We visited a dealer group that sells and hires out machines to orchards and vineyards. Their growers are short of drivers. They want a driverless, battery-electric farm carrier with a trailing mower: it carries crates along the rows and mows the strip between them. They expect 150 a year. It sits in the middle of the market, so price counts, but a day lost in the season counts more.

What they need:
- Payload of 680 kg on a flat deck, with at least 1.0 by 0.5 m clear.
- Slopes of 22 degrees with the mower alone, and 16 degrees with the full payload.
- At least 8 km/h on the level, and a stop from full speed within 1.5 m.
- A cut at least 1.0 m wide, set by one person in the field from 60 to 130 mm high. Blade tips no faster than 95 m/s.
- At most 1.3 m wide, 1.7 m high and 3.0 m long, to pass under branches and turn at the row ends. At most 750 kg with the mower, for their trailers.
- At least 90 mm clear under the carrier.
- 48 V, which their mechanics are trained for. Seven hours of work on a charge, and a full recharge within 12 hours from a 230 V socket.
- It must take the wheels they stock: 18 x 8.5-10 tyres, four studs on a 101.6 mm circle.

It works in rain, dust and wet grass, among stones and stumps, and near pickers. Touching a person at either end, or pressing an emergency stop there, must stop wheels and blades and then leave every drive without power. Workers will rest a hand on the ends; allow 250 N downward.

The carrier must also work alone, so the mower has to come off by hand. Dealers do the repairs with ordinary tools. Processes and suppliers are open.

The designer's answer:

**What the slope and the crates ask of each wheel**

1. **Load cases.** I estimate 650 kg with the mower. At 22° and a rolling resistance of 0.05 the pull is 650 × 9.81 × (0.375 + 0.046) = 2.7 kN. On four tyres of 220 mm radius that is 148 N·m each. With 680 kg more, at 16°, it is 232 N·m each. These two cases size the drives.

2. **Skid steer, four driven wheels.** Steered front wheels are the alternative. A 440 by 205 tyre turned 30° sweeps 199 mm to each side of its middle instead of 102, which puts its corner at the body's side and through the wheel drive. Running the two sides at different speeds needs no linkage. The price is scrubbed turf and high side loads on the bearings.

**A small motor behind a large wheel**

3. **Two helical stages.** A 6.4 N·m motor at 3,000 rpm needs a ratio near 27. One pair with a 16-tooth pinion of module 1.25 would need a gear about 556 mm across, larger than the tyre. Two pairs, 16:86 and 15:75, give 26.9. At 96% efficiency each wheel gets 165 N·m rated and 335 peak, at 112 rpm.

4. **The layshaft points up.** The case reaches 170 mm from the axle on the layshaft's side. Pointing down, it would leave 50 mm above the ground. Tilted 40° above the horizontal, the lowest point is a plug boss, 116 mm up.

5. **The case carries the wheel.** With crates in the middle of the free deck, a rear tyre bears about 440 kg. A skid turn at 0.8 grip puts 1.1 kN·m on the bearing pair. Over 60 mm between load centres, plus half the wheel load, that is about 20 kN, against a static rating of 71 kN for a 32008 X. The 42CrMo4 shaft sees about 210 MPa where its 35 mm hub seat begins, without the notch; fatigue is to be worked out.

6. **Casting.** At 600 a year, a sand casting in A356-T6 suits the case: too few for die-casting tools, too many to mill from solid. It asks for 1.5° of draft, 7 mm walls and a 7 mm fillet at the root of the snout.

**Crates behind, batteries in front**

7. **Body and deck.** Two 9.5 mm side plates take the drives directly. The end frames drop over them with play, which shims take up, so welded frames need no machining. There is no suspension; the tyres do that work.

8. **Four packs in the front half.** They hold 4 × 5.12 = 20.5 kWh and weigh 148 kg, which balances crates and mower. Behind the hood, 1,174 by 618 mm of deck stays free.

**A metre of grass in a short shell**

9. **Three staggered blades.** One blade for a 1.0 m cut needs a shell over a metre long. Three in a row either collide or leave strips uncut. I set 457 mm circles 338 mm apart across and 322 mm along: they overlap by 119 mm across the cut, yet clear each other by 10 mm. The cut is 1,133 mm in a shell 822 mm long. At 3,600 rpm the tips run at 86 m/s.

10. **Strikes.** Each blade is driven through two 3 mm shear pins, meant to go before key and motor shaft; I estimate 245 N·m, to be tested. The front skirt stands 9 mm from the blades, so a 19 mm square bar along its lower edge takes the stumps.

11. **Height by two turnbuckles.** One tilts the draw frame, the other the caster frame; together they keep the shell level at five heights from 51 to 152 mm. Single caster arms are simple, but the stems lean 19° at the lowest cut, with 22 mm of trail left; whether they still follow is to be tested.

**Seeing, stopping and power**

12. **An arch, not a mast.** A mast would stand among packs or crates. A bent 50.8 mm square tube spans the hood, lifts lidar, antennas and beacon, and carries their leads inside. A 250 N push at its top gives about 13 MPa in the legs.

13. **Stop.** Buttons and bumper edges go to a bought safety controller. The wheels brake at 3.4 m/s² and the blade motors are shorted. After 0.8 s two contactors in series open and the spring brakes fall in.

14. **Supply.** The seven drives take 4 × 46 + 3 × 43 = 313 A rated, so the main fuse is 350 A. Each pair of packs has its own 175 A fuse and plug.

15. **Leads.** Each outside lead of the control box has its own screwed plug. The box then slides out 395 mm for repair.

**How the pieces are made**

- Plates, brackets, deck and hood: mild steel, laser-cut and folded, welded, powder-coated. At 150 a year no press tool pays.
- Hitch brackets, draw links and forks: S355.
- Mower shell: stainless 304, against wet grass.
- Gears and layshafts: 16MnCr5, hobbed, case-hardened, with ground bores and journals.
- Blades: 450 HB wear steel, laser-cut, wings bent up, edges ground.
- Boxes: aluminium sheet with foam gaskets and membrane vents.
- Bought: motors, drivers, packs, bearings, wheels, sensors, turnbuckles.

**Order of assembly**

1. Weld and coat the frames. Build the four drives and bolt them to the side plates from inside.
2. Screw drivers, charger, fuses and contactors to the belly, then add runners and control box.
3. Fit end panels, end frames and deck, shimming before tightening.
4. Add lamps, cameras, bumper edges and stop boxes.
5. Strap the packs down, lower the hood, drop in the dressed arch, fit the wheels.
6. Build the mower, pin it on, plug in power and data, level the shell and test every stop.

**Check against the brief**

- Payload: rear tyres met on the level, 440 kg against 500 with centred crates, while off-centre ones are to be worked out; missed on the 16° climb, where weight shifts back and I estimate 550 kg. Turning there under tall crates can put some 650 kg on the lower one, by my estimate, so it needs wheels of this size that carry that at 10 km/h; the dealers must say if they stock them. The deck's outer edges, and tipping with a high load, to be tested.
- 22° with the mower: 148 N·m against 165 driving straight, at 650 kg, if all four tyres pull alike. The climb takes load off the front pair, so this too needs the stronger rear motors below. Grip on wet grass, and turning on the slope, to be tested.
- 16° with full payload: missed. It needs 232 N·m, above the rated 165; about 10° is continuous. At 16° the front tyres bear under 90 kg each, less the casters' share, and can't be counted on. Each rear motor must then hold 2 × 232 / (26.9 × 0.96) = 18 N·m, above its present peak of 13, so even short climbs are doubtful; the rear drives, with their drivers and fuses, are to be resized and must still fit between the side plates.
- Speed: met, 2.57 m/s (9.3 km/h against 8).
- Stop: 2.57² / (2 × 3.4) = 0.97 m on the level, leaving 0.2 s to react within 1.5 m; to be tested with payload and downhill. Down 16° with full payload the ramp asks 14.7 N·m of each motor, above its peak of 13, so the front drives must be resized too. The bumper has only 66 mm of rubber, so cameras and lidar must slow the machine before contact. These inform only the computer; a safety-rated scanner at each end must trip the stop from farther off than the longest stop tested, plus the way run while it reacts. Whether tall grass trips it is to be tested. With 46 mm the stop buttons would stand 5 mm ahead of the rubber, and a battery lead close behind the front box keeps it from moving back; 66 mm reaches 15 mm past them, and the edge is ordered to switch within 12. Behind a hitched mower there is no contact edge: missed there, so the computer must refuse to reverse until the blade drivers are silent on the bus and someone has confirmed on the screen that the mower is off. A bar behind the casters must carry an edge and a stop button; 310 mm of length are left for it.
- Cut width, height range and tip speed: met, 1,133 mm against 1,000, 51 to 152 mm against 60 to 130, and 86 m/s against 95. Whether one person can turn the tommy bars is to be tested.
- Size: met, 1,188 wide with the casters swung out, 1,540 high, about 2,690 long at the lowest cut, against 1,300, 1,700 and 3,000.
- Mass: to be weighed. With four packs my tally is 654 kg, which the specification carries; that is under 750, before the changes that release waits for.
- Ground clearance: 116 mm on round tyres against 90, so they may sink 26 mm under load; not shown until the most heavily loaded one is measured.
- Seven hours: to be tested. It allows 2.9 kW on average; everything at rated load would empty the packs in little over an hour. If mowing takes more, it needs more packs within 750 kg, and a stronger charger to fill them in 12 hours.
- Recharge: 20.5 kWh at the charger's 2 kW takes 10.2 hours of the 12, before losses and taper; a full charge is to be timed.
- 48 V and clear deck: met, 48 V drives and 1,174 by 618 mm against 1,000 by 500.
- Stocked wheels: met in size and studs; open in tyre rating until the dealers answer.
- Hand load: a hand on the corner of the rear ledge gives 229 MPa at its root, which is why that piece is S355; other end fittings to be tested.
- Mower off by hand: two ring-handled pins and two plugs. The rear bar adds a third plug, and the carrier must still run without it when the mower is off. Freeing the lanyards is to be tested, and without a parking leg the mower rests on a block. That can drop it on a foot, so setting it down safely is missed: it needs a fold-down leg in front. Its length must suit the cutting heights, and a stump that meets it folded must not push the skirt into the blades; both are to be worked out.
- Drives without power after a stop: met, both contactors lie ahead of all seven. How long the shorted blades run on is to be timed.
- Rain, dust and stumps, and repair with ordinary tools: to be tested. The wheel bearings' spacer is faced to suit them, so dealers need matched sets.
- Pickers near the mower: not safe yet. The skirt ends 11 mm below the blades, so at high cuts a foot can get in and stones can fly out; it needs guards and a throwing test.
- Cost: not costed; due before release.

**Still open**

The model that follows has none of these changes yet.

- Release waits for wheels, all four wheel drives with their drivers and fuses, scanners, rear bar, leg and blade guards, and for the costing.

design.py (build123d, millimetres) builds the pieces and their assembly, and ends with product, the parts list, where each made piece names the folder of its shop programs. Its other words: bodies: what moves as one, the first standing still; joins: how the copies of a body hold; joints: a tree, each at 0 in the pose drawn; holds_by: the pair that keeps a setting, or hand, or load; stops: copies that meet at the end of a range; loops: pins that close a linkage; couples: gears, screws, belts and cables; rolls: how it runs on the floor; cables: drawn only; order: each copy with the way it comes from, and how far; show: about six seconds of the product at work; along: threaded on before the wire is fixed; carries: the load of its use; yearly: how many are made in a year; spec: the ratings, loads, sizes and flows of such a product; drives: what moves each axis; tools: tool points with their payload. Part 1 of 5:

FILE: design.py
"""Autonomous skid-steer carrier with a trailing three-spindle mower. The arch is the front, toward -y."""

from functools import cache
from math import acos, atan, atan2, cos, degrees, hypot, pi, radians, sin, sqrt, tan

from build123d import *


# ---- Sheet gauges, and the inside radius that each is bent to
SHIM, THIN, DECK_T, PANEL, FRAME, LINK, PLATE = 1.52, 1.9, 2.66, 3.42, 4.76, 6.35, 9.53
BEND_R = {THIN: 2.5, DECK_T: 3, PANEL: 4, FRAME: 6.5, LINK: 11}
CLEAR = {3: 3.4, 4: 4.5, 5: 5.5, 6: 6.6, 8: 9, 10: 11, 12: 13.5}  # ISO 273 medium
TUBE, TUBE_WALL, TUBE_R = 50.8, 3, 6
SMALL_TUBE, SMALL_WALL, SMALL_R = 31.75, 2.3, 4

# ---- Wheels: 18 x 8.5-10 lug tyres
TRACK, WHEELBASE = 958, 766
TYRE_R, TYRE_W, LUGS = 220, 205, 20
RIM_SEAT_R, RIM_FLANGE_R, RIM_HALF = 127, 140, 90
STUD_CIRCLE, WHEEL_PILOT, WHEEL_DISC = 101.6, 62, 4  # 4 on 4 inch hub

# ---- Lower body
BODY_X = 282  # outer faces of the side plates
BAY_X = BODY_X - PLATE
BODY_BOTTOM, WAIST_TOP, TOWER_TOP = 120, 400, 465
TIE_HOLE, TIE_HOLE_D = (586, 398), 36
CROSS_TUBE_AT = (410, 426)
BELLY_Z, BELLY_END, BELLY_LIP_TOP = 150, 505, 250
FLOOR_Z = BELLY_Z + FRAME
DRAIN_D, DRAINS = 12, [(x, y) for x in (-110, 110) for y in (-440, -240, 240, 440)]
TONGUE_HALF, TONGUE_TOP = 78, 390  # the belly's front lip rises behind the end panel, and carries the fuses
BULKHEAD_Y, BULKHEAD_TOP, BULKHEAD_FLANGE = 265, 396, 45
PANEL_Y, PANEL_HALF, PANEL_SHOULDER, PANEL_TOP, PANEL_KNEE = 562, 270, 458, 505, 208
PANEL_SCREWS = [(x, z) for x in (-137, 137) for z in (410, 483)]
PANEL_HOLES = [(98, 222), (98, 321)]
VENT_X, VENT_Z, VENT_PITCH, VENT_W, VENT_ROWS = (112, 240), 231, 25.4, 9.5, 5
PORT_AT, PORT_D = (218, 412), 50  # charge inlet in front, breaker behind
PORT_SCREWS = [(-23, 23), (23, -23)]
OUTLET_AT, OUTLET_PITCH = (-218, 440), 66
RISER_SCREWS = [(y, z) for y in (310, 515) for z in (385, 430)]
HITCH_BOLTS = [(558, 258), (563, 287), (568, 316)]

# ---- Wheel drive. Its z runs outboard from the side plate, its x toward the layshaft
LOBE_ANGLE, HELIX, PRESSURE_ANGLE, BACKLASH = 40, 15, 20, 0.12
FAST_MODULE, PINION_TEETH, LAY_GEAR_TEETH = 1.25, 16, 86
SLOW_MODULE, LAY_PINION_TEETH, OUTPUT_TEETH = 2, 15, 75


def pitch_r(module, teeth):
    return module * teeth / 2 / cos(radians(HELIX))


def polar(r, angle, x=0, y=0):
    return (x + r * cos(radians(angle)), y + r * sin(radians(angle)))


LAY_X = pitch_r(SLOW_MODULE, LAY_PINION_TEETH + OUTPUT_TEETH)
MOTOR_X = LAY_X - pitch_r(FAST_MODULE, PINION_TEETH + LAY_GEAR_TEETH)
RATIO = LAY_GEAR_TEETH / PINION_TEETH * OUTPUT_TEETH / LAY_PINION_TEETH
PINION_Z, LAY_GEAR_Z, LAY_PINION_Z, OUTPUT_GEAR_Z = (17, 37), (19, 35), (41, 73), (44, 72)
COVER_T, CASE_FLOOR, CASE_BACK, SNOUT_END = 16, 75, 85, 154
CASE_R, LOBE_R, CASE_WALL, CASE_DRAFT = 93, 70, 7, 1.5
SNOUT_D, SNOUT_FILLET, SHOULDER_D, LAY_BOSS_D, LAY_BOSS_END = 106, 7, 60, 58, 94
MAIN_BEARING, CUP_W, CUP_ANGLE = (40, 68, 19), 14.5, 14
CONE_ABUTMENT, CAGE_ROOM_D = 46, 65  # da and Db of the 32008 X, whose cage stands out past its rings
LAY_BEARING, LAY_RACE_D, MOTOR_BEARING, TAIL_BEARING = (17, 40, 12), 22.1, (25, 52, 15), (17, 40, 12)  # NJ 203, 6205, 6203
MAIN_BEARING_Z, LAY_BEARING_Z = (84, 133), (4, 76)
SPACER_Z = MAIN_BEARING_Z[0] + MAIN_BEARING[2]
SLEEVE_FOOT, CAP_END, SEAL, SEAL_SLEEVE_L = MAIN_BEARING_Z[1] + MAIN_BEARING[2], 164, (50, 65, 8), 20
HUB_Z = SLEEVE_FOOT + SEAL_SLEEVE_L
HUB_FLANGE_Z, HUB_END, HUB_D, HUB_BORE, HUB_WASHER = (186, 200), 220, 126, 35, (25, 44, 4)
SHAFT_HEAD_Z, SHAFT_END, SHAFT_THREAD, SHAFT_FILLET = 40, 256, 24, 2
MOUNT_BOLTS = [(x, side * y) for x, y in (polar(98, 100), polar(98, 160), polar(75, 55, LAY_X)) for side in (1, -1)]
CASE_SCREWS = [(-95, 0), (98, 73), (98, -73)]
CASE_DOWELS = [(45, 86), (45, -86)]
BOSS_R, SMALL_BOSS_R, BOSS_END = 12, 9, 68
PLUG_ANGLES, PLUG_BOSS_R, OIL_PLUG_Z, OIL_PLUG = (130, -130), 11, 45, (10, 1, 8)  # one plug is lowest, and drains; the other fills to 15 above the axle
PLUG_BOSSES, BREATHER_BOSS, BREATHER_Z = [polar(CASE_R, angle) for angle in PLUG_ANGLES], (LAY_X + LOBE_R - 2, 0), 40
CAP_SCREWS = [polar(43.5, 45 + 90 * k) for k in range(4)]
LAY_RELIEF, PILOT_PLAY, COUNTERBORE, LEAD_IN, DOWEL_LEAD_IN = 30, 0.03, (11, 6.5), 1, 0.5
MOUNT_THREAD, CASE_THREAD, DOWEL_DEPTH, DOWEL_L = 24, 14, 9, 16
WEB_HOLE, WEB_HOLES = 25, [polar(48, 22.5 + 45 * k) for k in range(8)]
MOTOR_FLANGE_D, MOTOR_FLANGE_T, MOTOR_PILOT, MOTOR_THREAD = 150, 11, 50, 10.5
MOTOR_RING, RING_GROOVE = (60, 2), (3.175, 1.5)  # the O-ring is squeezed by 25%
MOTOR_SCREWS = [polar(68, 45 + 90 * k) for k in range(4)]
PINION_SHANK, PINION_FOOT, MOTOR_NOSE, PINION_PIN_Z = 14, -12, 14, 8.5
LAY_SEAT, LAY_PLAY = 22, 0.2
MAIN_BORE, LAY_BORE = MAIN_BEARING[1] - 0.02, LAY_BEARING[1] - 0.02  # N7
# DIN 6885 keys: width, height, length, depth in the shaft, shaft, middle along z
GEAR_KEY, HUB_KEY, LAY_KEY = (12, 8, 36, 5, MAIN_BEARING[0], 65), (10, 8, 40, 5, HUB_BORE, 196), (6, 6, 18, 3.5, LAY_SEAT, 29)
BLADE_KEY = (8, 7, 20, 4, 25, -90)

# ---- End frames and deck
DECK_Z, DECK_HALF_X, DECK_HALF_Y, DECK_EDGE = 577, 587, 609, 51
DECK_CORNER_R = 10
RISER_X = BODY_X + SHIM  # the end frames drop over body and deck with play, which shims take up
SHIM_W, SHIM_END = 24, 13
SHELF_Z = DECK_Z - DECK_T  # the top of the bumper angle
FRAME_TOP = SHELF_Z - PANEL
CROSS_Y = 605
CROSS_FACE = CROSS_Y + FRAME
UPSTAND_Y, UPSTAND_TOP, ANGLE_HALF, ANGLE_BACK = 689, 618, 578, 585
DECK_SCREWS = [(y, 505) for y in (330, 540)]
RIB_Y, RIB_DEPTH, RIB_HOLE = 200, 40, (16, 514)
HANGER_AT, BRACE, BRACE_END = (470, -420, 550), 38.1, 570
BUMPER_HALF, BUMPER_Z, BUMPER_H, BUMPER_RAIL, BUMPER_DEPTH, BUMPER_CAP = 588, 603, 30, 18, 84, 10  # the rubber reaches 15 past the stop buttons
EDGE_SCREWS, UPRIGHT_SCREWS, STOP_SCREWS = (-560, -400, -260, 400, 560), (-100, 100), (225, 300)
LAMP_AT, LAMP_Y, LAMP_PITCH = (280, 551), 674, 54
CAN_SOCKET_AT, ANGLE_HOLE = (212, 545), (160, -640)
GROMMET, SMALL_GROMMET = (25, 21.5, 3.9), (22, 18.5, 3.5)  # hole, bore, groove
PLUG_D, PLUG_WAY = 15, 17  # each outside lead has an M12 plug of its own, which passes every hole on its way
POD_W, POD_H, POD_DEPTH, POD_TOE = 125, 52, 42, 33
POD_CORNER, POD_Z = (8, 655), 514  # inner front corner of each pod's body
POD_SCREWS = [(x, z) for x in (-33, 33) for z in (-21, 21)]
POD_FEET = [(-57, 21), (57, 21)]
CAMERA, CAMERA_PITCH, POD_POCKET = (90, 25, 25), 45, (102, 32, 30)
POD_R, POD_POCKET_R, POD_THREAD, POD_LEAD_X = 8, 7, 8, 38
UPRIGHT_HALF, FRONT_UPRIGHT_TOP, REAR_UPRIGHT_TOP, UPRIGHT_FOOT = 57, 753, 684, 584
PLUG_SCREWS, PLUG_Z, UPRIGHT_BOLTS = (93, 121.6), 637, [(36, 660), (36, 733)]
WING_HALF, WING_DEPTH, WING_CORNER_R = 150, (8, 60), 8
STOP_AT, STOP_BOX = (261, 652), (140, 62, 38)
STOP_BUTTONS, STOP_PITCH = (-35, -3, 37), 110
STOP_LID_SCREWS, STOP_SCREW_SINK = [(x, y) for x in (-61, 61) for y in (-22, 22)], 3

# ---- Battery packs and hood
PACK, PACK_X, PACK_Y, PACK_FRAME_T = (455, 255, 220), 236, (-425, -169.5), 6
PACK_TOP = DECK_Z + PACK[2]
TERMINAL_X, TERMINAL_Y, TERMINAL_H, PACK_FUSE_END = 175, -100, 22, 36
ROD_X, ROD_Y = 258, (-568, -29)
DECK_SLOT, SLOT_GUARD = (0, -578, 110, 32), 5  # the pack frame keeps the leads so far off the steel
HOOD_HALF, HOOD_BOTTOM, HOOD_TOP, HOOD_BACK, HOOD_FRONT = 500, 585, 848, -9, -640
VISOR_TIP, VISOR_ROOT, HOOD_FOOT = (-705, 778), 713, 30
HOOD_SCREW_X, HOOD_SCREW_Y = 483, (-560, -80)

# ---- Arch and what it carries
ARCH_HALF, ARCH_TOP, ARCH_FOOT, ARCH_R, ARCH_Y = 560, 1443, 474, 160, -635.6
LEG_X, BAR_Z = ARCH_HALF - TUBE / 2, ARCH_TOP - TUBE / 2
LEG_BOLTS, SOCKET_BOTTOM, LEG_SIDE_HOLE = (489, 529), 472, (9, 697)
LEG_SLEEVE, LEG_SLEEVE_WALL, LEG_SLEEVE_HOLE = 12.7, 1.8, 13
RIVET_NUT, LID_NUT = (9, 12, 10, 0.5), (6, 14, 9, 2)  # M6 and M4: body, length, head and its height
LEG_HOLE_Y, LEG_HOLE_Z, BAR_HOLES = -4, 1097, (-40, 40)
SHELF_TOP, SHELF_FRONT, SHELF_HALF, SHELF_NOSE = ARCH_TOP + FRAME, -748, 277, 238
HEIGHT = 1540
BEACON_Y, BEACON_SCREWS = -682, [polar(60.5, 30 + 120 * k) for k in range(3)]
DOME_AT, PUCK_AT, ANTENNA_STUD = (140, -690), (-165, -690), 16
LIDAR_Y, LIDAR_SCREWS, LIDAR_PLATE_SCREWS = -657, [(x, y) for x in (-24, 24) for y in (-18, 18)], (-70, 70)
LIDAR_PLATE_TOP = ARCH_TOP - TUBE - RIVET_NUT[3]
SCREEN_PLATE_Y, SCREEN_AT, SCREEN = -620, (323, 1293), (190, 120, 45)
SCREEN_SCREWS = [(x, z) for x in (-37.5, 37.5) for z in (-37.5, 37.5)]  # VESA 75
SCREEN_BRACKET_Z, SCREEN_LEAD = 1224, (-38, -28)
SCREEN_HINGE, HINGE_SCREWS, SCREEN_LATCH = (125, 20, -55), [(-49, -54), (49, -54)], (88, -20)  # of the weather cover

# ---- Electrics. Each unit: its places, and the pitch of its two screws
CONTROL_Z, TRAY_HALF, TRAY_THREAD, RUNNER_THREAD = WAIST_TOP + FRAME, (BODY_X + 3, 220), 10, 12
TRAY_SCREW_Y, RUNNER_Y, RUNNER_W, RUNNER_SINK = [75 * k for k in range(-2, 3)], 203, 32, 9.4
GUIDE_X, GUIDE, TRAY_TRAVEL = (144, 260), (8, 6, 13), 395  # shoulder screws DIN 923 M6: shoulder, its length, head
EARTH_AT, PANEL_EARTH_AT, TAG_T, STUD_FOOT = (226, -480), (195, 378), 2, 1  # on the belly, and behind the front panel
UNIT_FOOT = 4
BELLY_UNITS = {
    "Wheel driver": ([Pos(x, y) for y in (-170, 170) for x in (200, -200)], 136),
    "Charger": ([Pos(0, 110)], 260),
    "Converter": ([Pos(-200, 0)], 116),
    "Horn": ([Pos(200, 0)], 96),
    "Minus busbar": ([Location((0, -80), 90)], 156),
    "Contactor": ([Pos(x, -195) for x in (50, -50)], 86),
}
FUSE_UNITS = {
    "Main fuse": ([Location((0, 366), 90)], 116),
    "Small fuse block": ([Location((0, 324), 90)], 96),
    "Fuse block": ([Location((0, 280), 90)], 116),
}
CONTROL_UNITS = {
    "Computer": ([Pos(-120, -40)], 206),
    "Receiver": ([Pos(150, 90)], 96),
    "Modem": ([Pos(60, 90)], 96),
    "Inertial sensor": ([Location((-120, 130), 90)], 56),
    "Safety controller": ([Pos(-10, 45)], 96),
}
CONTROL_BOX, GLAND_Z, SOCKET_PITCH, SOCKET_BACK, CONTACT_END, PLUG_END = (456, 380, 90), 42, 32, 14, 14, 36
SOCKET_ROWS = {
    -1: ("LTE", "lidar", "front camera 1", "front camera 2", "contactor 2", "front stop", "front edge", "contactor 1", "front lamp 1", "front lamp 2", "beacon", "GNSS", "screen"),
    1: (None, None, "rear camera 1", "rear camera 2", "interlock", "rear stop", "rear edge", "supply", "rear lamp 1", "rear lamp 2", "driver bus", "mower bus", "horn"),
}
SOCKETS = {name: ((k - len(row) // 2) * SOCKET_PITCH, end) for end, row in SOCKET_ROWS.items() for k, name in enumerate(row) if name}  # x, and the wall's side
COAX = ("LTE", "GNSS")
SOCKET_HOLE, CONTROL_VENT, DRIVER_VENT = 12.4, (-5 * SOCKET_PITCH, 1), (0, -1)  # each sealed box breathes through a membrane
BOARD, BOARD_AT, BOARD_SCREWS, STANDOFF = (140, 90, 1.6), (100, -70), [(x, y) for x in (-64, 64) for y in (-39, 39)], 8
BOARD_PLUGS = {"supply": (-46, 33), "rear lamps": (-22, 33), "safety": (0, 33), "bus": (24, 33), "horn": (47, 33), "front lamps": (-45, -34), "beacon": (35, -34), "computer": (-62, 0)}
LID_SKIRT, LID_PLAY, RIM, GASKET_T, GASKET_W, GASKET_HOLE = 28, 1.5, 24, 3, 20, 9.5
LID_RISE = THIN + LID_NUT[3]  # the lid is screwed down on the nuts' heads, which squeezes the gasket by a third

# ---- Mower. Its origin is the middle of the shell's front top edge
MOWER_AT, MOWER_PITCH = (0, 880, 248), -2.5
SHELL_HALF, SHELL_SIDE, SHELL_LENGTH, SHELL_TIP, SKIRT, SKIRT_SEAM = 584, 378, 822, 92, 122, 190
SPINDLES = [(338, 242), (0, 564), (-338, 242)]
CAP_R, CAP_H, SPINDLE_BODY_D = 90, 34, 130
SPINDLE_BOLTS = [polar(80, 45 + 90 * k) for k in range(4)]
BLADE_TIP, BLADE_W, BLADE_TOP, BLADE_EDGE, BLADE_BEVEL = 227, 50, -106, 100, 30
ADAPTER_TOP, SHEAR_PIN_D, SHEAR_PINS = -76, 3, [(-28, 0), (28, 0)]
BAFFLE_R, BAFFLE_ARC, BAFFLE_H, BAFFLE_MIDDLES = 240, 50, 100, (195, 270, 345)
DRIVER_BOX, DRIVER_BOX_Y, BLADE_DRIVERS, BLADE_DRIVER_PITCH = (290, 290, 92), 165, (80, 0, -80), 160
SINK, FINS, FIN_PITCH, FIN_H, FIN_ROOT, FIN_TIP = (260, 240, 6), 10, 15, 32, 4, 3  # its fins hang in the blades' draught
RUB_BAR, RUB_BAR_HALF = 19.05, 572  # square bar along the front skirt's lower edge
RAIL_X, RAIL_Y, RAIL_BOTTOM = BODY_X + PLATE / 2, (25, 470), 37
RAIL_TOP = RAIL_BOTTOM + SMALL_TUBE
FRONT_FOOT, REAR_FOOT, FOOT_W, FOOT_T = (10, 135), (380, 595), 80, PLATE
FRONT_FOOT_BOLTS, REAR_FOOT_BOLTS = (40, 105), (410, 490, 565)
POST_LEG, POST_TAIL = 12, 95  # each post stands on the front foot with a leg, ahead of the rail's end
PIN_D, PIN_HOLE, BUSH_D, BUSH_L = 16, 16.5, 25, 49
FRONT_PIVOT, REAR_PIVOT, CHEEK_PIN, EYE_BOLT_AT = (-26, 15), (575, 64), (508, 92), (-12, 48)
DRAW_LENGTH, DRAW_RISE, LINK_GAP, LINK_W, LEVER_PIN = 250, 14, 11.5, 44, (25, 78)
HITCH_SWING, STOP_PIN_R, STOP_PIN_D, DRAW_TUBE_Y = (-40, 37), 64, 12.7, -125
NOTCH_LAND, NOTCH_BEVEL = 1.5, 25  # the brackets' bevels find the links from 5 aside
CASTER_RISE, CASTER_X, CASTER_Y, ARM_KNEE, ARM_NOSE, ARM_H = 8, 414, 222, 50, -30, 63.5
CASTER_TUBE, CASTER_TUBE_Y, EAR_PIN = 38.1, 168, (-45, 92)
ARM_SPLAY = degrees(atan2(CASTER_X - RAIL_X, CASTER_Y - ARM_KNEE))
ARM_LENGTH = hypot(CASTER_X - RAIL_X, CASTER_Y - ARM_KNEE)
SLEEVE_D, SLEEVE_BORE, SLEEVE_Z, STEM_D, STEM_TOP = 38.1, 30, (-44, 56), 25.4, 188
BUSH_FLANGE, SPACER_H, LONG_SPACER_H, UPPER_SPACERS = 2, 12.7, 50.8, 5
CROWN_Z = SLEEVE_Z[0] - BUSH_FLANGE - SPACER_H
STACK_FOOT = SLEEVE_Z[1] + BUSH_FLANGE + 0.2  # with end play
STACK_TOP = STACK_FOOT + UPPER_SPACERS * SPACER_H + LONG_SPACER_H
CASTER_R, CASTER_W, FORK_GAP, FORK_W, TRAIL = 120, 80, 92, 50, 60
CLIP_WIRE, CLIP_HOLE, CLIP_PLAY = 3, 3.5, 1.2
HEIGHT_TRAVEL, RUN_IN = (-33, 18), (0, 12.5)  # of each turnbuckle, and how far the front and the rear one stand screwed in
# Hitch, front and rear turnbuckle for each cutting height, with the shell level
LEVEL_CUTS = {51: (-20.2, -31.4, -12.5), 76: (-14.4, -23.8, -6), 102: (-8.5, -15.6, 0.8), 127: (-2.7, -7.4, 8.1), 152: (3.2, 1.1, 15.9)}
TOMMY_Z, TOMMY_D, TOMMY_HOLE, TOMMY_TURNS = 215, 9.5, 10, (-18, -55)
TOMMY_HEAD, TOMMY_SLIDE = (12.7, 4), 97  # the bar is pushed through the barrel after each half turn, to pass the rail

# ---- Frames of reference
FACING_FRONT = Location(Plane.XZ)  # z toward -y, y up
FACING_OUT = Location(Plane.YZ)  # z toward +x, y up
FLIP = Rot(180, 0, 0)
ENDS = [Location(), Rot(0, 0, 180)]
SIDES = (1, -1)
CORNERS = [(sx, sy) for sy in (-1, 1) for sx in SIDES]
DRIVES = [
    Location(Plane((sx * BODY_X, sy * WHEELBASE / 2, TYRE_R), (0, sy * cos(radians(LOBE_ANGLE)), sin(radians(LOBE_ANGLE))), (sx, 0, 0)))
    for sx, sy in CORNERS
]
MOWER = Location(MOWER_AT, (MOWER_PITCH, 0, 0))
DRAW = Location((MOWER * Pos(0, *FRONT_PIVOT)).position, (DRAW_RISE, 0, 0))
CASTER_FRAME = Location((MOWER * Pos(0, *REAR_PIVOT)).position, (CASTER_RISE, 0, 0))
CASTERS = [CASTER_FRAME * Pos(side * CASTER_X, CASTER_Y) for side in SIDES]
AXLE_Z = (CASTER_R - (CASTERS[0] * Pos(0, TRAIL)).position.Z) / cos(radians(CASTER_RISE))
HITCH = (DRAW * Pos(0, -DRAW_LENGTH)).position


def in_mower(frame, y, z):
    """A point (y, z) of another frame, as (y, z) of the mower."""
    p = (MOWER.inverse() * frame * Pos(0, y, z)).position
    return p.Y, p.Z


LEVER_TOP, EAR_TOP = in_mower(DRAW, *LEVER_PIN), in_mower(CASTER_FRAME, *EAR_PIN)
TURNBUCKLE = hypot(LEVER_TOP[0] - CHEEK_PIN[0], LEVER_TOP[1] - CHEEK_PIN[1])
POST_PIN = (EAR_TOP[0] - sqrt((TURNBUCKLE - RUN_IN[1]) ** 2 - (EAR_TOP[1] - LEVER_TOP[1]) ** 2), LEVER_TOP[1])


# ---- Features that many pieces share
def outline(corners, plane=Plane.XY):
    """A sketch through corners (x, y), or (x, y, radius) for a rounded one."""
    with BuildSketch() as sketch:
        Polygon(*[c[:2] for c in corners], align=None)
        for x, y, radius in [c for c in corners if len(c) > 2 and c[2]]:
            fillet(sketch.vertices().sort_by_distance((x, y, 0))[0], radius)
    return plane * sketch.sketch


def facing_down(z):
    return Plane((0, 0, z), (1, 0, 0), (0, 0, -1))


def both_halves(corners):
    """An outline that is symmetric about x = 0, from its corners at +x."""
    return [*corners, *[(-c[0], *c[1:]) for c in reversed(corners)]]


def slab(corners, thickness, plane=Plane.XY, mode=Mode.ADD):
    extrude(outline(corners, plane), amount=thickness, dir=plane.z_dir, mode=mode)


def rounds(d, points, depth, plane=Plane.XY, mode=Mode.ADD, taper=0):
    with BuildSketch(plane) as sketch:
        with Locations(*points):
            Circle(d / 2)
    extrude(sketch.sketch, amount=depth, mode=mode, taper=taper)


def holes(d, points, depth, plane=Plane.XY):
    rounds(d, points, depth, plane, Mode.SUBTRACT)


def pads(w, h, r, points, depth, plane=Plane.XY, mode=Mode.ADD):
    """Rectangles with corners of radius r; a slot if r is half of h."""
    with BuildSketch(plane) as sketch:
        with Locations(*points):
            if r == h / 2:
                SlotOverall(w, h)
            elif r:
                RectangleRounded(w, h, r)
            else:
                Rectangle(w, h)
    extrude(sketch.sketch, amount=depth, mode=mode)


def windows(w, h, r, points, depth, plane=Plane.XY):
    pads(w, h, r, points, depth, plane, Mode.SUBTRACT)


def hexagon(across_flats, depth, plane=Plane.XY, mode=Mode.ADD):
    with BuildSketch(plane) as sketch:
        RegularPolygon(across_flats / 2, 6, major_radius=False)
    extrude(sketch.sketch, amount=depth, mode=mode)


def turned(profile, mode=Mode.ADD):
    """Revolves corners (r, z) about z."""
    revolve(outline(profile, Plane.XZ), Axis.Z, mode=mode)


def ring_profile(bore, outside, z0, z1, edge=0.5):
    """A chamfered ring's corners (r, z)."""
    a, b = bore / 2, outside / 2
    return [(a + edge, z0), (b - edge, z0), (b, z0 + edge), (b, z1 - edge), (b - edge, z1), (a + edge, z1), (a, z1 - edge), (a, z0 + edge)]


def tapped(d, points, thread_depth, plane):
    """Blind tapped holes: the thread at its major diameter, and the drill's depth beyond it."""
    holes(d, points, thread_depth, plane)
    holes(d - PITCH[d], points, thread_depth + (2 * PITCH[d] if thread_depth > 0 else -2 * PITCH[d]), plane)


def lead_in(d, points, size, plane):
    """Chamfers the mouths of holes that open on the plane's upper side."""
    with BuildPart() as cones:
        with Locations(plane):
            with Locations(*points):
                Cone(d / 2, d / 2 + size, size, align=(Align.CENTER, Align.CENTER, Align.MAX))
    add(cones.part, mode=Mode.SUBTRACT)


PITCH = {3: 0.5, 4: 0.7, 5: 0.8, 6: 1, 8: 1.25, 10: 1.5, 12: 1.75, 20: 2.5, 24: 3}
ORIGIN = [(0, 0)]


def folded(line, t, width, plane):
    """A bent strip: one face follows the corners of line, the metal lies to its left, and it is width wide along the plane's normal."""
    points = [Vector(p) for p in line]
    ways = [(b - a).normalized() for a, b in zip(points, points[1:])]
    near, far = [], []
    for k, p in enumerate(points):
        before, after = ways[max(k - 1, 0)], ways[min(k, len(ways) - 1)]
        left = Vector(-before.Y - after.Y, before.X + after.X) / (1 + before.dot(after))
        turn = before.cross(after).Z
        radii = (0, 0) if abs(turn) < 1e-9 else (BEND_R[t] + t * (turn > 0), BEND_R[t] + t * (turn < 0))
        near.append((p.X, p.Y, radii[0]))
        far.append((p.X + t * left.X, p.Y + t * left.Y, radii[1]))
    slab(near + far[::-1], width, plane)


def flange(a, b, up, angle, t, leg, radius=None):
    """Bends a flange on the edge a to b of the sheet's inner face, toward up; the sheet lies to the left of that edge, seen from up.
    leg: its flat length, or corners in space that its outline takes. Gives the plane of the flange's inner face."""
    a, b, up = Vector(a), Vector(b), Vector(up)
    along, radius = (b - a).normalized(), radius or BEND_R[t]
    hinge = Axis(a + up * radius, -along)
    revolve(Face(Wire.make_polygon([a, b, b - up * t, a - up * t])), hinge, angle)
    turn = Axis((0, 0, 0), -along)
    normal = up.rotate(turn, angle)
    face = Plane(a + up * radius - normal * radius, -along, normal)
    length = (b - a).length
    corners = [tuple(face.to_local_coords(Vector(p)))[:2] for p in leg] if isinstance(leg, list) else [(-length, leg), (0, leg)]
    slab([(0, 0), (-length, 0), *corners], -t, face)
    return face


def tube(w, h, wall, radius, length, plane=Plane.XY):
    pads(w, h, radius, ORIGIN, length, plane)
    windows(w - 2 * wall, h - 2 * wall, radius - wall, ORIGIN, length, plane)


def helical_teeth(module, teeth, span, hand):  # the roots are drawn without the fillet that the hob leaves
    """An involute helical wheel between two heights; a tooth is centred on +x at the lower one."""
    r = pitch_r(module, teeth)
    pressure = atan(tan(radians(PRESSURE_ANGLE)) / cos(radians(HELIX)))
    base, root, tip = r * cos(pressure), r - 1.25 * module, r + module
    start = max(base, root)

    def half(radius):
        roll = acos(min(base / radius, 1))
        return degrees(pi / 2 / teeth - BACKLASH / 2 / r + tan(pressure) - pressure - tan(roll) + roll)

    edges = []
    for k in range(teeth):
        middle, step = 360 * k / teeth, 360 / teeth
        flanks = [[polar(x, middle + side * half(x)) for x in (start, (start + tip) / 2, tip)] for side in (-1, 1)]
        feet = [polar(root, middle + turn) for turn in (-half(start), half(start), step - half(start))]
        edges += [Edge.make_three_point_arc(*flank) for flank in flanks]
        edges += [Edge.make_line(flanks[0][2], flanks[1][2]), Edge.make_line(feet[1], feet[2])]
        if base > root:
            edges += [Edge.make_line(foot, flank[0]) for foot, flank in zip(feet, flanks)]
    section = Pos(0, 0, span[0]) * Face(Wire(edges))
    add(Solid.extrude_linear_with_rotation(section, (0, 0, span[0]), (0, 0, span[1] - span[0]), hand * twist(span[1] - span[0], r)))


def twist(height, r):
    """Degrees that a helical tooth at radius r turns over this height."""
    return degrees(height * tan(radians(HELIX)) / r)


def key_plane(key):
    """The floor of a key's seat in its shaft, facing +x."""
    return Plane((key[4] / 2 - key[3], 0, key[5]), (0, 0, 1), (1, 0, 0))


def key_seat(key):  # seats and keyways are drawn without the corner radius of DIN 6885
    windows(key[2], key[0], key[0] / 2, ORIGIN, key[1], key_plane(key))


def keyway_top(key):
    return key[4] / 2 - key[3] + key[1] + 0.3


def keyway(key, z0, z1):
    windows(keyway_top(key), key[0], 0, [(keyway_top(key) / 2, 0)], z1 - z0, Plane.XY.offset(z0))


def screw_points(units):
    return [tuple((at * Pos(0, side * pitch / 2)).position)[:2] for places, pitch in units.values() for at in places for side in SIDES]


def drive_point(x, y):
    """A point of the rear drive at +x, as (y, z) of the side plate."""
    p = (DRIVES[2] * Pos(x, y)).position
    return p.Y, p.Z


def mirrored(points):
    return [(side * a, b) for a, b in points for side in SIDES]


# ---- Lower body
@cache
def make_side_plate():
    with BuildPart() as part:
        edge = [(465, BODY_BOTTOM, 15), (575, 215, 30), (592, 310, 60), (634, 398, 35), (572, TOWER_TOP, 15), (270, TOWER_TOP, 12), (270, WAIST_TOP, 10)]
        slab(both_halves(edge), PLATE, Plane.YZ)
        windows(TUBE + 0.6, TUBE + 0.6, TUBE_R - 0.5, mirrored([(CROSS_TUBE_AT[0], CROSS_TUBE_AT[1] + 0.3)]), PLATE, Plane.YZ)
        holes(TIE_HOLE_D, mirrored([TIE_HOLE]), PLATE, Plane.YZ)
        holes(MOTOR_FLANGE_D + 1, mirrored([drive_point(MOTOR_X, 0)]), PLATE, Plane.YZ)  # locates the drive
        holes(CLEAR[10], mirrored([drive_point(*p) for p in MOUNT_BOLTS]), PLATE, Plane.YZ)
        holes(8, mirrored(RISER_SCREWS), PLATE, Plane.YZ)
        holes(10, mirrored(HITCH_BOLTS), PLATE, Plane.YZ)
        windows(RUNNER_W + 1, 2 * LINK, 0, mirrored([(RUNNER_Y, WAIST_TOP)]), PLATE, Plane.YZ)
        tapped(4, [(PLATE / 2, y) for y in TRAY_SCREW_Y], -TRAY_THREAD, Plane.XY.offset(WAIST_TOP))
        tapped(4, [(PLATE / 2, side * RUNNER_Y) for side in SIDES], -RUNNER_THREAD, Plane.XY.offset(WAIST_TOP - LINK))
    return part.part


CROSS_TUBE_HALF, TONGUE = BODY_X + 5, Plane.XZ.offset(BELLY_END)


@cache
def make_cross_tube():
    with BuildPart() as part:
        tube(TUBE, TUBE, TUBE_WALL, TUBE_R, 2 * CROSS_TUBE_HALF, Plane.YZ.offset(-CROSS_TUBE_HALF))
    return part.part


@cache
def make_belly_pan():
    with BuildPart() as part:
        section = [(-BELLY_END, BELLY_LIP_TOP), (-BELLY_END, BELLY_Z), (BELLY_END, BELLY_Z), (BELLY_END, BELLY_LIP_TOP)]
        folded(section, FRAME, 2 * BAY_X, Plane.YZ.offset(-BAY_X))
        slab(both_halves([(TONGUE_HALF, BELLY_LIP_TOP), (TONGUE_HALF, TONGUE_TOP, 10)]), -FRAME, TONGUE)
        holes(5, screw_points(FUSE_UNITS), -FRAME, TONGUE)
        holes(16, [(0, 215)], 2 * BELLY_END, Plane.XZ.offset(-BELLY_END))  # tow holes
        holes(5, [*screw_points(BELLY_UNITS), EARTH_AT], FRAME, Plane.XY.offset(BELLY_Z))
        holes(DRAIN_D, DRAINS, FRAME, Plane.XY.offset(BELLY_Z))
    return part.part


@cache
def make_bulkhead():
    with BuildPart() as part:
        folded([(BULKHEAD_FLANGE, BULKHEAD_TOP), (0, BULKHEAD_TOP), (0, FLOOR_Z)], FRAME, 2 * BAY_X, Plane.YZ.offset(-BAY_X))
        windows(470, 130, 25, [(0, 295)], -FRAME, Plane.XZ)
    return part.part


@cache
def make_panel_carrier():
    face, back, half = PANEL - PANEL_Y, -CROSS_TUBE_AT[0] - TUBE / 2, 172
    with BuildPart() as part:
        folded([(-half, back), (-half, face), (half, face), (half, back)], LINK, 101, Plane.XY.offset(396))
        holes(6, PANEL_SCREWS, -LINK, Plane.XZ.offset(-face))
        windows(220, 60, 12, [(0, 446)], -LINK, Plane.XZ.offset(-face))
    return part.part


@cache
def make_end_panel():
    face, lip = Plane.XZ.offset(PANEL_Y), 45
    with BuildPart() as part:
        folded([(-PANEL_Y, PANEL_TOP), (-PANEL_Y, PANEL_KNEE), (lip - PANEL_Y, PANEL_KNEE - lip)], PANEL, 2 * PANEL_HALF, Plane.YZ.offset(-PANEL_HALF))
        for side in SIDES:
            shoulder = [(180, PANEL_TOP + 5), (180, PANEL_TOP), (192, PANEL_TOP - 12), (192, PANEL_SHOULDER, 5), (258, PANEL_SHOULDER), (PANEL_HALF, PANEL_SHOULDER - 12),
                        (PANEL_HALF + 5, PANEL_SHOULDER - 12), (PANEL_HALF + 5, PANEL_TOP + 5)]
            slab([(side * c[0], *c[1:]) for c in shoulder], -PANEL, face, Mode.SUBTRACT)
        slab(both_halves([(85, 150), (85, 237, 6)]), -2 * lip, face, Mode.SUBTRACT)
        middle, length = sum(VENT_X) / 2, VENT_X[1] - VENT_X[0]
        windows(length, VENT_W, VENT_W / 2, mirrored([(middle, VENT_Z + k * VENT_PITCH) for k in range(VENT_ROWS)]), -PANEL, face)
        windows(length / 2, VENT_W, VENT_W / 2, mirrored([(middle + length / 4, VENT_Z + VENT_ROWS * VENT_PITCH)]), -PANEL, face)
        holes(CLEAR[6], PANEL_SCREWS + mirrored(PANEL_HOLES), -PANEL, face)
        holes(PORT_D, [PORT_AT], -PANEL, face)
        holes(CLEAR[4], [(PORT_AT[0] + x, PORT_AT[1] + z) for x, z in PORT_SCREWS], -PANEL, face)
        holes(CLEAR[5], [(OUTLET_AT[0] + side * OUTLET_PITCH / 2, OUTLET_AT[1]) for side in SIDES], -PANEL, face)
    return part.part


def horn(side, along, across):
    """A corner of the notch in which the draw frame's stop pin swings."""
    way = DRAW_RISE + HITCH_SWING[side > 0]
    return polar(across, way + side * 90, *polar(along, way, HITCH.Y, HITCH.Z))


NOTCH_ROOT = [Vector(horn(side, STOP_PIN_R - 14, STOP_PIN_D / 2)) for side in (-1, 1)]
NOTCH_WAY = (NOTCH_ROOT[1] - NOTCH_ROOT[0]).normalized()
BEVEL_ENDS = [NOTCH_ROOT[0] + NOTCH_WAY * 8, NOTCH_ROOT[1] - NOTCH_WAY * 8]


@cache
def make_hitch_bracket():  # drawn flat: its x and y are the carrier's y and z
    gap, tip, back, rise = STOP_PIN_D / 2, STOP_PIN_R + 14, 34, (PLATE - NOTCH_LAND) / 2
    with BuildPart() as part:
        notch = [(*horn(-1, tip, back), 8), horn(-1, tip, gap), *[(p.X, p.Y, 4) for p in NOTCH_ROOT], horn(1, tip, gap), (*horn(1, tip, back), 8)]
        slab([(543, 333, 10), (543, 230, 20), (585, 170, 25), *notch, (605, 295, 15), (592, 333, 12)], PLATE)
        holes(CLEAR[10], HITCH_BOLTS, PLATE)
        holes(PIN_HOLE, [(HITCH.Y, HITCH.Z)], PLATE)
        across, run = Plane(BEVEL_ENDS[0], Vector(0, 0, 1).cross(NOTCH_WAY), NOTCH_WAY), rise / tan(radians(NOTCH_BEVEL))
        for face, land in ((0, rise), (PLATE, PLATE - rise)):
            slab([(0, face), (run, face), (0, land)], (BEVEL_ENDS[1] - BEVEL_ENDS[0]).length, across, Mode.SUBTRACT)
    return part.part


EDGE_X = BAY_X + PLATE / 2
TRAY_SCREWS = [(EDGE_X, y) for y in TRAY_SCREW_Y] + [(-EDGE_X, y) for y in TRAY_SCREW_Y[::4]]
GUIDES = [(x, side * RUNNER_Y) for x in GUIDE_X for side in SIDES]


@cache
def make_tray():  # it slides out to +x on two runners, under four shoulder screws that hold it level and stop it
    travel = (GUIDE_X[0] - TRAY_TRAVEL - GUIDE[0] / 2, GUIDE_X[1] + GUIDE[0])
    with BuildPart() as part:
        pads(2 * TRAY_HALF[0], 2 * TRAY_HALF[1], 10, ORIGIN, FRAME)
        windows(travel[1] - travel[0], GUIDE[0] + 1, (GUIDE[0] + 1) / 2, [(sum(travel) / 2, side * RUNNER_Y) for side in SIDES], FRAME)
        windows(28, 110, 12, [(252, 0)], FRAME)  # hand hold
        holes(CLEAR[4], TRAY_SCREWS, FRAME)
        holes(4, screw_points(CONTROL_UNITS), FRAME)
    return part.part


@cache
def make_runner():  # it lies in notches of the side plates, and is screwed in after the units below it
    with BuildPart() as part:
        pads(2 * TRAY_HALF[0], RUNNER_W, 3, ORIGIN, -LINK)
        holes(6, [(x, 0) for x in GUIDE_X], -LINK)
        with Locations(*mirrored([(EDGE_X, 0)])):
            CounterSinkHole(CLEAR[4] / 2, RUNNER_SINK / 2, counter_sink_angle=90)
    return part.part


def walls(w, d, height):
    """A floor of w by d with four walls, outside sizes."""
    back = BEND_R[THIN] + THIN
    x, y, gap = w / 2 - back, d / 2 - back, 1
    slab([c for sx, sy in ((1, 1), (-1, 1), (-1, -1), (1, -1)) for c in [(sx * x, sy * (y - gap)), (sx * (x - gap), sy * (y - gap)), (sx * (x - gap), sy * y)][:: sx * sy]], THIN)
    edges = [((gap - x, -y), (x - gap, -y)), ((x, gap - y), (x, y - gap)), ((x - gap, y), (gap - x, y)), ((-x, y - gap), (-x, gap - y))]
    for a, b in edges:
        a, b = Vector(*a, THIN), Vector(*b, THIN)
        out, wing = (b - a).normalized().cross(Vector(0, 0, 1)) * BEND_R[THIN], (b - a).normalized() * (gap + BEND_R[THIN] - 0.2)
        low, high = (Vector(0, 0, z - THIN) + out for z in (back + 1.5, height))
        flange(a, b, (0, 0, 1), 90, THIN, [b + low, b + wing + low, b + wing + high, a - wing + high, a - wing + low, a + low])


def lid_screws(box):
    return [(k * (box[0] / 2 - 45), side * (box[1] / 2 - RIM + GASKET_W / 2)) for side in SIDES for k in (-1, 0, 1)]


def tub(box, glands):  # the seams and reliefs at its corners are welded shut, which is not drawn
    walls(*box[:2], box[2] - THIN)
    for x, end, d in glands:
        holes(d, [(x, GLAND_Z)], -end * box[1] / 2, Plane.XZ)


def tub_rim(box):
    """The gasket's seat, welded on top of a tub's walls."""
    pads(*box[:2], 2, ORIGIN, -THIN)
    windows(*gasket_outlines(box)[1], ORIGIN, -THIN)
    holes(LID_NUT[0], lid_screws(box), -THIN)


def lid(box):
    walls(*[size + 2 * (THIN + LID_PLAY) for size in box[:2]], LID_SKIRT)
    holes(CLEAR[4], lid_screws(box), THIN)


def gasket_outlines(box):
    """Outside and inside: width, depth and corner radius."""
    return [(box[0] - less, box[1] - less, radius) for less, radius in ((2 * (RIM - GASKET_W), 3), (2 * RIM, 6))]


def gasket(box):
    outside, inside = gasket_outlines(box)
    pads(*outside, ORIGIN, GASKET_T)
    windows(*inside, ORIGIN, GASKET_T)
    holes(GASKET_HOLE, lid_screws(box), GASKET_T)


@cache
def make_control_gasket():
    with BuildPart() as part:
        gasket(CONTROL_BOX)
    return part.part


@cache
def make_control_tub():
    with BuildPart() as part:
        tub(CONTROL_BOX, [(*place, SOCKET_HOLE) for place in (*SOCKETS.values(), CONTROL_VENT)])
        holes(CLEAR[4], screw_points(CONTROL_UNITS), THIN)
        holes(4.2, [(BOARD_AT[0] + x, BOARD_AT[1] + y) for x, y in BOARD_SCREWS], THIN)  # clinch standoffs M3
    return part.part


@cache
def make_control_rim():
    with BuildPart() as part:
        tub_rim(CONTROL_BOX)
    return part.part


@cache
def make_control_lid():
    with BuildPart() as part:
        lid(CONTROL_BOX)
    return part.part


@cache
def make_vehicle_board():
    with BuildPart() as part:
        pads(BOARD[0], BOARD[1], 0, ORIGIN, BOARD[2])
        holes(3.2, BOARD_SCREWS, BOARD[2])
    return part.part


# ---- Wheel drive
def lobed(less, plane):
    """The gear case's outline: two circles and their tangents, less so much all round."""
    big, small = CASE_R - less, LOBE_R - less
    lean = degrees(acos((big - small) / LAY_X))
    with BuildSketch() as sketch:
        with BuildLine():
            ThreePointArc(polar(big, lean), (-big, 0), polar(big, -lean))
            Line(polar(big, -lean), polar(small, -lean, LAY_X))
            ThreePointArc(polar(small, -lean, LAY_X), (LAY_X + small, 0), polar(small, lean, LAY_X))
            Line(polar(small, lean, LAY_X), polar(big, lean))
        make_face()
    return plane * sketch.sketch


def drafted_lobes(less, z0, z1, radius, mode=Mode.ADD):
    """The outline drawn up with draft, its far edge rounded."""
    with BuildPart() as lobes:
        extrude(lobed(less, Plane.XY.offset(z0)), amount=z1 - z0, taper=CASE_DRAFT)
        fillet(lobes.faces().sort_by(Axis.Z)[-1].edges(), radius)
    add(lobes.part, mode=mode)


def boss(d, point, z0, z1, radius, foot=0):
    """A drafted round boss with a rounded top, and a fillet at its foot."""
    top = d / 2 - (z1 - z0) * tan(radians(CASE_DRAFT))
    root = [(d / 2 + foot + 1, z0 - 1), (d / 2 + foot + 1, z0), (d / 2, z0, foot)] if foot else [(d / 2, z0)]
    with BuildPart() as cone:
        turned([(0, root[0][1]), *root, (top, z1, radius), (0, z1)])
    add(Pos(point) * cone.part)


CASE_BOSSES = ((MOUNT_BOLTS, BOSS_R), (CASE_SCREWS + CASE_DOWELS + [BREATHER_BOSS], SMALL_BOSS_R), (PLUG_BOSSES, PLUG_BOSS_R))


def boss_side(reach, angle, z):
    """The plane, facing outward, that touches a boss which reaches so far from the output shaft at the joint."""
    return Plane((*polar(reach - (z - COVER_T) * tan(radians(CASE_DRAFT)), angle), z), (0, 0, 1), polar(1, angle))


PLUG_FACES = [boss_side(CASE_R + PLUG_BOSS_R, angle, OIL_PLUG_Z) for angle in PLUG_ANGLES]
BREATHER_FACE, BOSS_WALL = boss_side(BREATHER_BOSS[0] + SMALL_BOSS_R, 0, BREATHER_Z).offset(0.2), 20


def case_outside(stock=0):
    """The gear case's skin as cast, with this much stock on its two machined faces."""
    joint, spread = COVER_T - stock, stock * tan(radians(CASE_DRAFT))
    drafted_lobes(-spread, joint, CASE_BACK, 8)
    for points, r in CASE_BOSSES:
        for point in points:
            boss(2 * (r + spread), point, joint, BOSS_END, 4)
    boss(SNOUT_D, (0, 0), CASE_BACK, SNOUT_END + stock, 0, SNOUT_FILLET)
    boss(LAY_BOSS_D, (LAY_X, 0), CASE_BACK, LAY_BOSS_END, 3, 3)


def case_room(stock=0, mode=Mode.SUBTRACT):
    """The room that the gears run in."""
    drafted_lobes(CASE_WALL - stock * tan(radians(CASE_DRAFT)), COVER_T - stock, CASE_FLOOR, 3, mode)


LAY_FLOOR = LAY_BEARING_Z[1] + LAY_BEARING[2] + LAY_PLAY

@cache
def make_gear_case():  # cover and seal cap lie on flange sealant, which is not drawn
    joint, floor, snout = Plane.XY.offset(COVER_T), Plane.XY.offset(CASE_FLOOR), Plane.XY.offset(SNOUT_END)
    with BuildPart() as part:
        case_outside()
        case_room()
        holes(SHOULDER_D, ORIGIN, SNOUT_END - CASE_FLOOR, floor)
        holes(MAIN_BORE, ORIGIN, SPACER_Z - CASE_FLOOR, floor)
        holes(MAIN_BORE, ORIGIN, MAIN_BEARING_Z[1] - SNOUT_END, snout)
        lead_in(MAIN_BORE, ORIGIN, LEAD_IN, facing_down(CASE_FLOOR))
        lead_in(MAIN_BORE, ORIGIN, LEAD_IN, snout)
        holes(LAY_BORE, [(LAY_X, 0)], LAY_FLOOR - CASE_FLOOR, floor)
        lead_in(LAY_BORE, [(LAY_X, 0)], LEAD_IN, facing_down(CASE_FLOOR))
        holes(LAY_RELIEF, [(LAY_X, 0)], 1, Plane.XY.offset(LAY_FLOOR))
        holes(10, MOUNT_BOLTS, MOUNT_THREAD, joint)
        holes(10 - PITCH[10], MOUNT_BOLTS, BOSS_END - COVER_T, joint)
        tapped(6, CASE_SCREWS, CASE_THREAD, joint)
        holes(6, CASE_DOWELS, DOWEL_DEPTH, joint)
        lead_in(6, CASE_DOWELS, DOWEL_LEAD_IN, facing_down(COVER_T))
        tapped(6, CAP_SCREWS, -CASE_THREAD, snout)
        for d, face in ((8, BREATHER_FACE), *[(OIL_PLUG[0], face) for face in PLUG_FACES]):
            holes(d, ORIGIN, -BOSS_WALL - 1, face.offset(1))
    return part.part


COVER_FILLET, RING_GROOVE_D = 8.5, MOTOR_RING[0] + 2 * MOTOR_RING[1] + 0.6


@cache
def make_gear_cover():
    joint = Plane.XY.offset(COVER_T)
    with BuildPart() as part:
        with BuildSketch():
            add(lobed(0, Plane.XY))
            for points, r in CASE_BOSSES:
                with Locations(*points):
                    Circle(r)
            offset(amount=COVER_FILLET)
            offset(amount=-COVER_FILLET)
        extrude(amount=COVER_T)
        holes(MOTOR_PILOT + PILOT_PLAY, [(MOTOR_X, 0)], COVER_T)
        lead_in(MOTOR_PILOT + PILOT_PLAY, [(MOTOR_X, 0)], LEAD_IN, facing_down(0))
        with BuildSketch() as groove:
            with Locations((MOTOR_X, 0)):
                Circle(RING_GROOVE_D / 2)
                Circle(RING_GROOVE_D / 2 - RING_GROOVE[0], mode=Mode.SUBTRACT)
        extrude(groove.sketch, amount=RING_GROOVE[1], mode=Mode.SUBTRACT)
        tapped(6, [(MOTOR_X + x, y) for x, y in MOTOR_SCREWS], MOTOR_THREAD, Plane.XY)
        holes(LAY_BORE, [(LAY_X, 0)], COVER_T, Plane.XY.offset(LAY_BEARING_Z[0]))
        lead_in(LAY_BORE, [(LAY_X, 0)], LEAD_IN, joint)
        holes(LAY_RELIEF, [(LAY_X, 0)], -1, Plane.XY.offset(LAY_BEARING_Z[0]))
        holes(CLEAR[10], MOUNT_BOLTS, COVER_T)
        holes(CLEAR[6], CASE_SCREWS, COVER_T)
        holes(COUNTERBORE[0], CASE_SCREWS, COUNTERBORE[1])
        holes(6 + PILOT_PLAY, CASE_DOWELS, -DOWEL_DEPTH, joint)
        lead_in(6 + PILOT_PLAY, CASE_DOWELS, DOWEL_LEAD_IN, joint)
        holes(6, PLUG_BOSSES, COVER_T)  # jacking threads
    return part.part


# Turned pieces are kept as profiles, corners (r, z), which their programs follow too.
SHAFT_R, SHAFT_SEAT_R = MAIN_BEARING[0] / 2 + 0.005, HUB_BORE / 2 - 0.015
SHAFT_SHOULDER, SHAFT_SEAT_END, THREAD_Z, RELIEF_R = HUB_Z - 4, HUB_END - 2, HUB_END + HUB_WASHER[2], 9.8
OUTPUT_SHAFT = [
    (0, SHAFT_HEAD_Z), (23.5, SHAFT_HEAD_Z), (24.5, SHAFT_HEAD_Z + 1), (24.5, OUTPUT_GEAR_Z[0]), (SHAFT_R, OUTPUT_GEAR_Z[0]), (SHAFT_R, SHAFT_SHOULDER - 1),
    (SHAFT_R - 0.3, SHAFT_SHOULDER), (SHAFT_SEAT_R, SHAFT_SHOULDER, SHAFT_FILLET), (SHAFT_SEAT_R, SHAFT_SEAT_END - 1), (SHAFT_SEAT_R - 1, SHAFT_SEAT_END),
    (RELIEF_R, SHAFT_SEAT_END), (RELIEF_R, THREAD_Z), (SHAFT_THREAD / 2, THREAD_Z), (SHAFT_THREAD / 2, SHAFT_END - 2), (SHAFT_THREAD / 2 - 2, SHAFT_END), (0, SHAFT_END),
]
JOURNAL_R, LAY_SEAT_R, LAY_END = LAY_BEARING[0] / 2 + 0.006, LAY_SEAT / 2 + 0.015, LAY_BEARING_Z[1] + LAY_BEARING[2]  # journals m5
LAY_SEAT_Z = LAY_BEARING_Z[0] + LAY_BEARING[2]
LAYSHAFT = [
    (0, LAY_BEARING_Z[0]), (JOURNAL_R - 0.8, LAY_BEARING_Z[0]), (JOURNAL_R, LAY_BEARING_Z[0] + 0.8), (JOURNAL_R, LAY_SEAT_Z), (LAY_SEAT_R - 0.5, LAY_SEAT_Z), (LAY_SEAT_R, LAY_SEAT_Z + 0.5),
    (LAY_SEAT_R, LAY_BEARING_Z[1]), (JOURNAL_R, LAY_BEARING_Z[1]), (JOURNAL_R, LAY_END - 0.8), (JOURNAL_R - 0.8, LAY_END), (0, LAY_END),
]
SHANK_R = PINION_SHANK / 2 - 0.0125  # a slip fit, set in retaining compound and pinned
MOTOR_PINION = [(0, PINION_FOOT), (SHANK_R - 0.8, PINION_FOOT), (SHANK_R, PINION_FOOT + 0.8), (SHANK_R, MOTOR_NOSE), (8.5, MOTOR_NOSE), (8.5, PINION_Z[1]), (0, PINION_Z[1])]
HUB = [
    (HUB_BORE / 2 + 1, HUB_Z), (27, HUB_Z), (28, HUB_Z + 1), (28, HUB_FLANGE_Z[0] - 8), (36, HUB_FLANGE_Z[0]), (HUB_D / 2 - 1, HUB_FLANGE_Z[0]),
    (HUB_D / 2, HUB_FLANGE_Z[0] + 1), (HUB_D / 2, HUB_FLANGE_Z[1] - 1), (HUB_D / 2 - 1, HUB_FLANGE_Z[1]), (WHEEL_PILOT / 2, HUB_FLANGE_Z[1]), (WHEEL_PILOT / 2, HUB_END - 1),
    (WHEEL_PILOT / 2 - 1, HUB_END), (HUB_BORE / 2 + 1, HUB_END), (HUB_BORE / 2, HUB_END - 1), (HUB_BORE / 2, HUB_Z + 1),
]
SPIGOT_R, SPIGOT_Z, CAP_BORE_R = MAIN_BEARING[1] / 2 - 0.04, SNOUT_END - 3, 29
SEAL_CAP = [
    (CAGE_ROOM_D / 2, SPIGOT_Z), (SPIGOT_R - 0.5, SPIGOT_Z), (SPIGOT_R, SPIGOT_Z + 0.5), (SPIGOT_R, SNOUT_END), (50.5, SNOUT_END), (51, SNOUT_END + 0.5), (51, CAP_END - 1), (50, CAP_END),
    (SEAL[1] / 2 + 0.8, CAP_END), (SEAL[1] / 2, CAP_END - 0.8), (SEAL[1] / 2, CAP_END - SEAL[2]), (CAP_BORE_R, CAP_END - SEAL[2]), (CAP_BORE_R, SLEEVE_FOOT), (CAGE_ROOM_D / 2, SLEEVE_FOOT),
]
INNER_SPACER = ring_profile(40.3, CONE_ABUTMENT, SPACER_Z, MAIN_BEARING_Z[1], 0.2)  # faced to suit its bearings, for 0.05 of end play at most with the hub nut at 200 N m
OUTPUT_BORE, OUTPUT_HUB_D, LAY_HUB_D = MAIN_BEARING[0] + 0.05, 53, 40
STUDS, STUD_HOLE = [polar(STUD_CIRCLE / 2, 45 + 90 * k) for k in range(4)], 12.5


def bore(d, z0, z1):
    turned([(0, z0), (d / 2 + 0.8, z0), (d / 2, z0 + 0.8), (d / 2, z1 - 0.8), (d / 2 + 0.8, z1), (0, z1)], Mode.SUBTRACT)


@cache
def make_output_shaft():
    with BuildPart() as part:
        turned(OUTPUT_SHAFT)
        key_seat(GEAR_KEY)
        key_seat(HUB_KEY)
    return part.part


@cache
def make_output_gear():
    with BuildPart() as part:
        helical_teeth(SLOW_MODULE, OUTPUT_TEETH, OUTPUT_GEAR_Z, -1)
        rounds(OUTPUT_HUB_D, ORIGIN, MAIN_BEARING_Z[0] - OUTPUT_GEAR_Z[1], Plane.XY.offset(OUTPUT_GEAR_Z[1]))
        bore(OUTPUT_BORE, OUTPUT_GEAR_Z[0], MAIN_BEARING_Z[0])
        holes(WEB_HOLE, WEB_HOLES, OUTPUT_GEAR_Z[1] - OUTPUT_GEAR_Z[0], Plane.XY.offset(OUTPUT_GEAR_Z[0]))
        keyway(GEAR_KEY, OUTPUT_GEAR_Z[0], MAIN_BEARING_Z[0])
    return part.part


@cache
def make_layshaft():
    with BuildPart() as part:
        turned(LAYSHAFT)
        key_seat(LAY_KEY)
        helical_teeth(SLOW_MODULE, LAY_PINION_TEETH, LAY_PINION_Z, 1)
    return part.part


@cache
def make_lay_gear():
    with BuildPart() as part:
        helical_teeth(FAST_MODULE, LAY_GEAR_TEETH, LAY_GEAR_Z, 1)
        rounds(LAY_HUB_D, ORIGIN, LAY_PINION_Z[0] - LAY_GEAR_Z[1], Plane.XY.offset(LAY_GEAR_Z[1]))
        bore(LAY_SEAT, LAY_GEAR_Z[0], LAY_PINION_Z[0])
        keyway(LAY_KEY, LAY_GEAR_Z[0], LAY_PINION_Z[0])
    return part.part


@cache
def make_motor_pinion():
    with BuildPart() as part:
        turned(MOTOR_PINION)
        holes(4, [(0, PINION_PIN_Z)], 20, Plane.YZ.offset(-10))
        helical_teeth(FAST_MODULE, PINION_TEETH, PINION_Z, -1)
    return part.part


@cache
def make_hub():
    with BuildPart() as part:
        turned(HUB)
        keyway(HUB_KEY, HUB_Z, HUB_END)
        holes(STUD_HOLE, STUDS, HUB_FLANGE_Z[1] - HUB_FLANGE_Z[0], Plane.XY.offset(HUB_FLANGE_Z[0]))
    return part.part


@cache
def make_seal_cap():
    with BuildPart() as part:
        turned(SEAL_CAP)
        holes(CLEAR[6], CAP_SCREWS, CAP_END - SNOUT_END, Plane.XY.offset(SNOUT_END))
    return part.part


@cache
def make_inner_spacer():
    with BuildPart() as part:
        turned(INNER_SPACER)
    return part.part


# ---- End frame, drawn as the front one
@cache
def make_riser():
    y, z = CROSS_TUBE_AT
    with BuildPart() as part:
        notch = [(y + 35, 398, 8), (y + 35, z + 35, 6), (y - 35, z + 35, 6), (y - 35, 366, 10)]
        slab([(280, FRAME_TOP, 8), (CROSS_Y, FRAME_TOP), (CROSS_Y, 478), (588, 470, 10), (535, 358, 12), (487, 358, 12), *notch, (280, 366, 15)], FRAME, Plane.YZ)
        holes(CLEAR[8], RISER_SCREWS + DECK_SCREWS, FRAME, Plane.YZ)
    return part.part


@cache
def make_shim():  # it hangs over a pair of screws
    reach = RISER_SCREWS[1][1] - RISER_SCREWS[0][1] + SHIM_END
    with BuildPart() as part:
        pads(SHIM_W, reach + SHIM_END, 3, [(0, (SHIM_END - reach) / 2)], SHIM)
        windows(CLEAR[8], reach, 0, [(0, -reach / 2)], SHIM)
        holes(CLEAR[8], ORIGIN, SHIM)
    return part.part


DECK_SHIM_Y, DECK_SHIM_HALF = (DECK_SCREWS[1][0] + DECK_SCREWS[0][0]) / 2, (DECK_SCREWS[1][0] - DECK_SCREWS[0][0]) / 2


@cache
def make_deck_shim():
    with BuildPart() as part:
        pads(2 * (DECK_SHIM_HALF + SHIM_END), 2 * SHIM_END, 3, ORIGIN, SHIM)
        windows(CLEAR[8], SHIM_END, 0, mirrored([(DECK_SHIM_HALF, -SHIM_END / 2)]), SHIM)
        holes(CLEAR[8], mirrored([(DECK_SHIM_HALF, 0)]), SHIM)
    return part.part


@cache
def make_cross_plate():
    face = Plane.XZ.offset(CROSS_Y)
    with BuildPart() as part:
        slab(both_halves([(250, 508, 8), (268, 475, 6), (296, 475, 10), (480, 520, 30), (BRACE_END, 520, 5), (BRACE_END, FRAME_TOP)]), FRAME, face)
        windows(140, 34, 10, mirrored([(124, 543)]), FRAME, face)
        windows(36, 24, 10, mirrored([(470, 550)]), FRAME, face)
        holes(12.4, [CAN_SOCKET_AT], FRAME, face)
    return part.part


BRACE_LENGTH = BRACE_END - RISER_X - FRAME
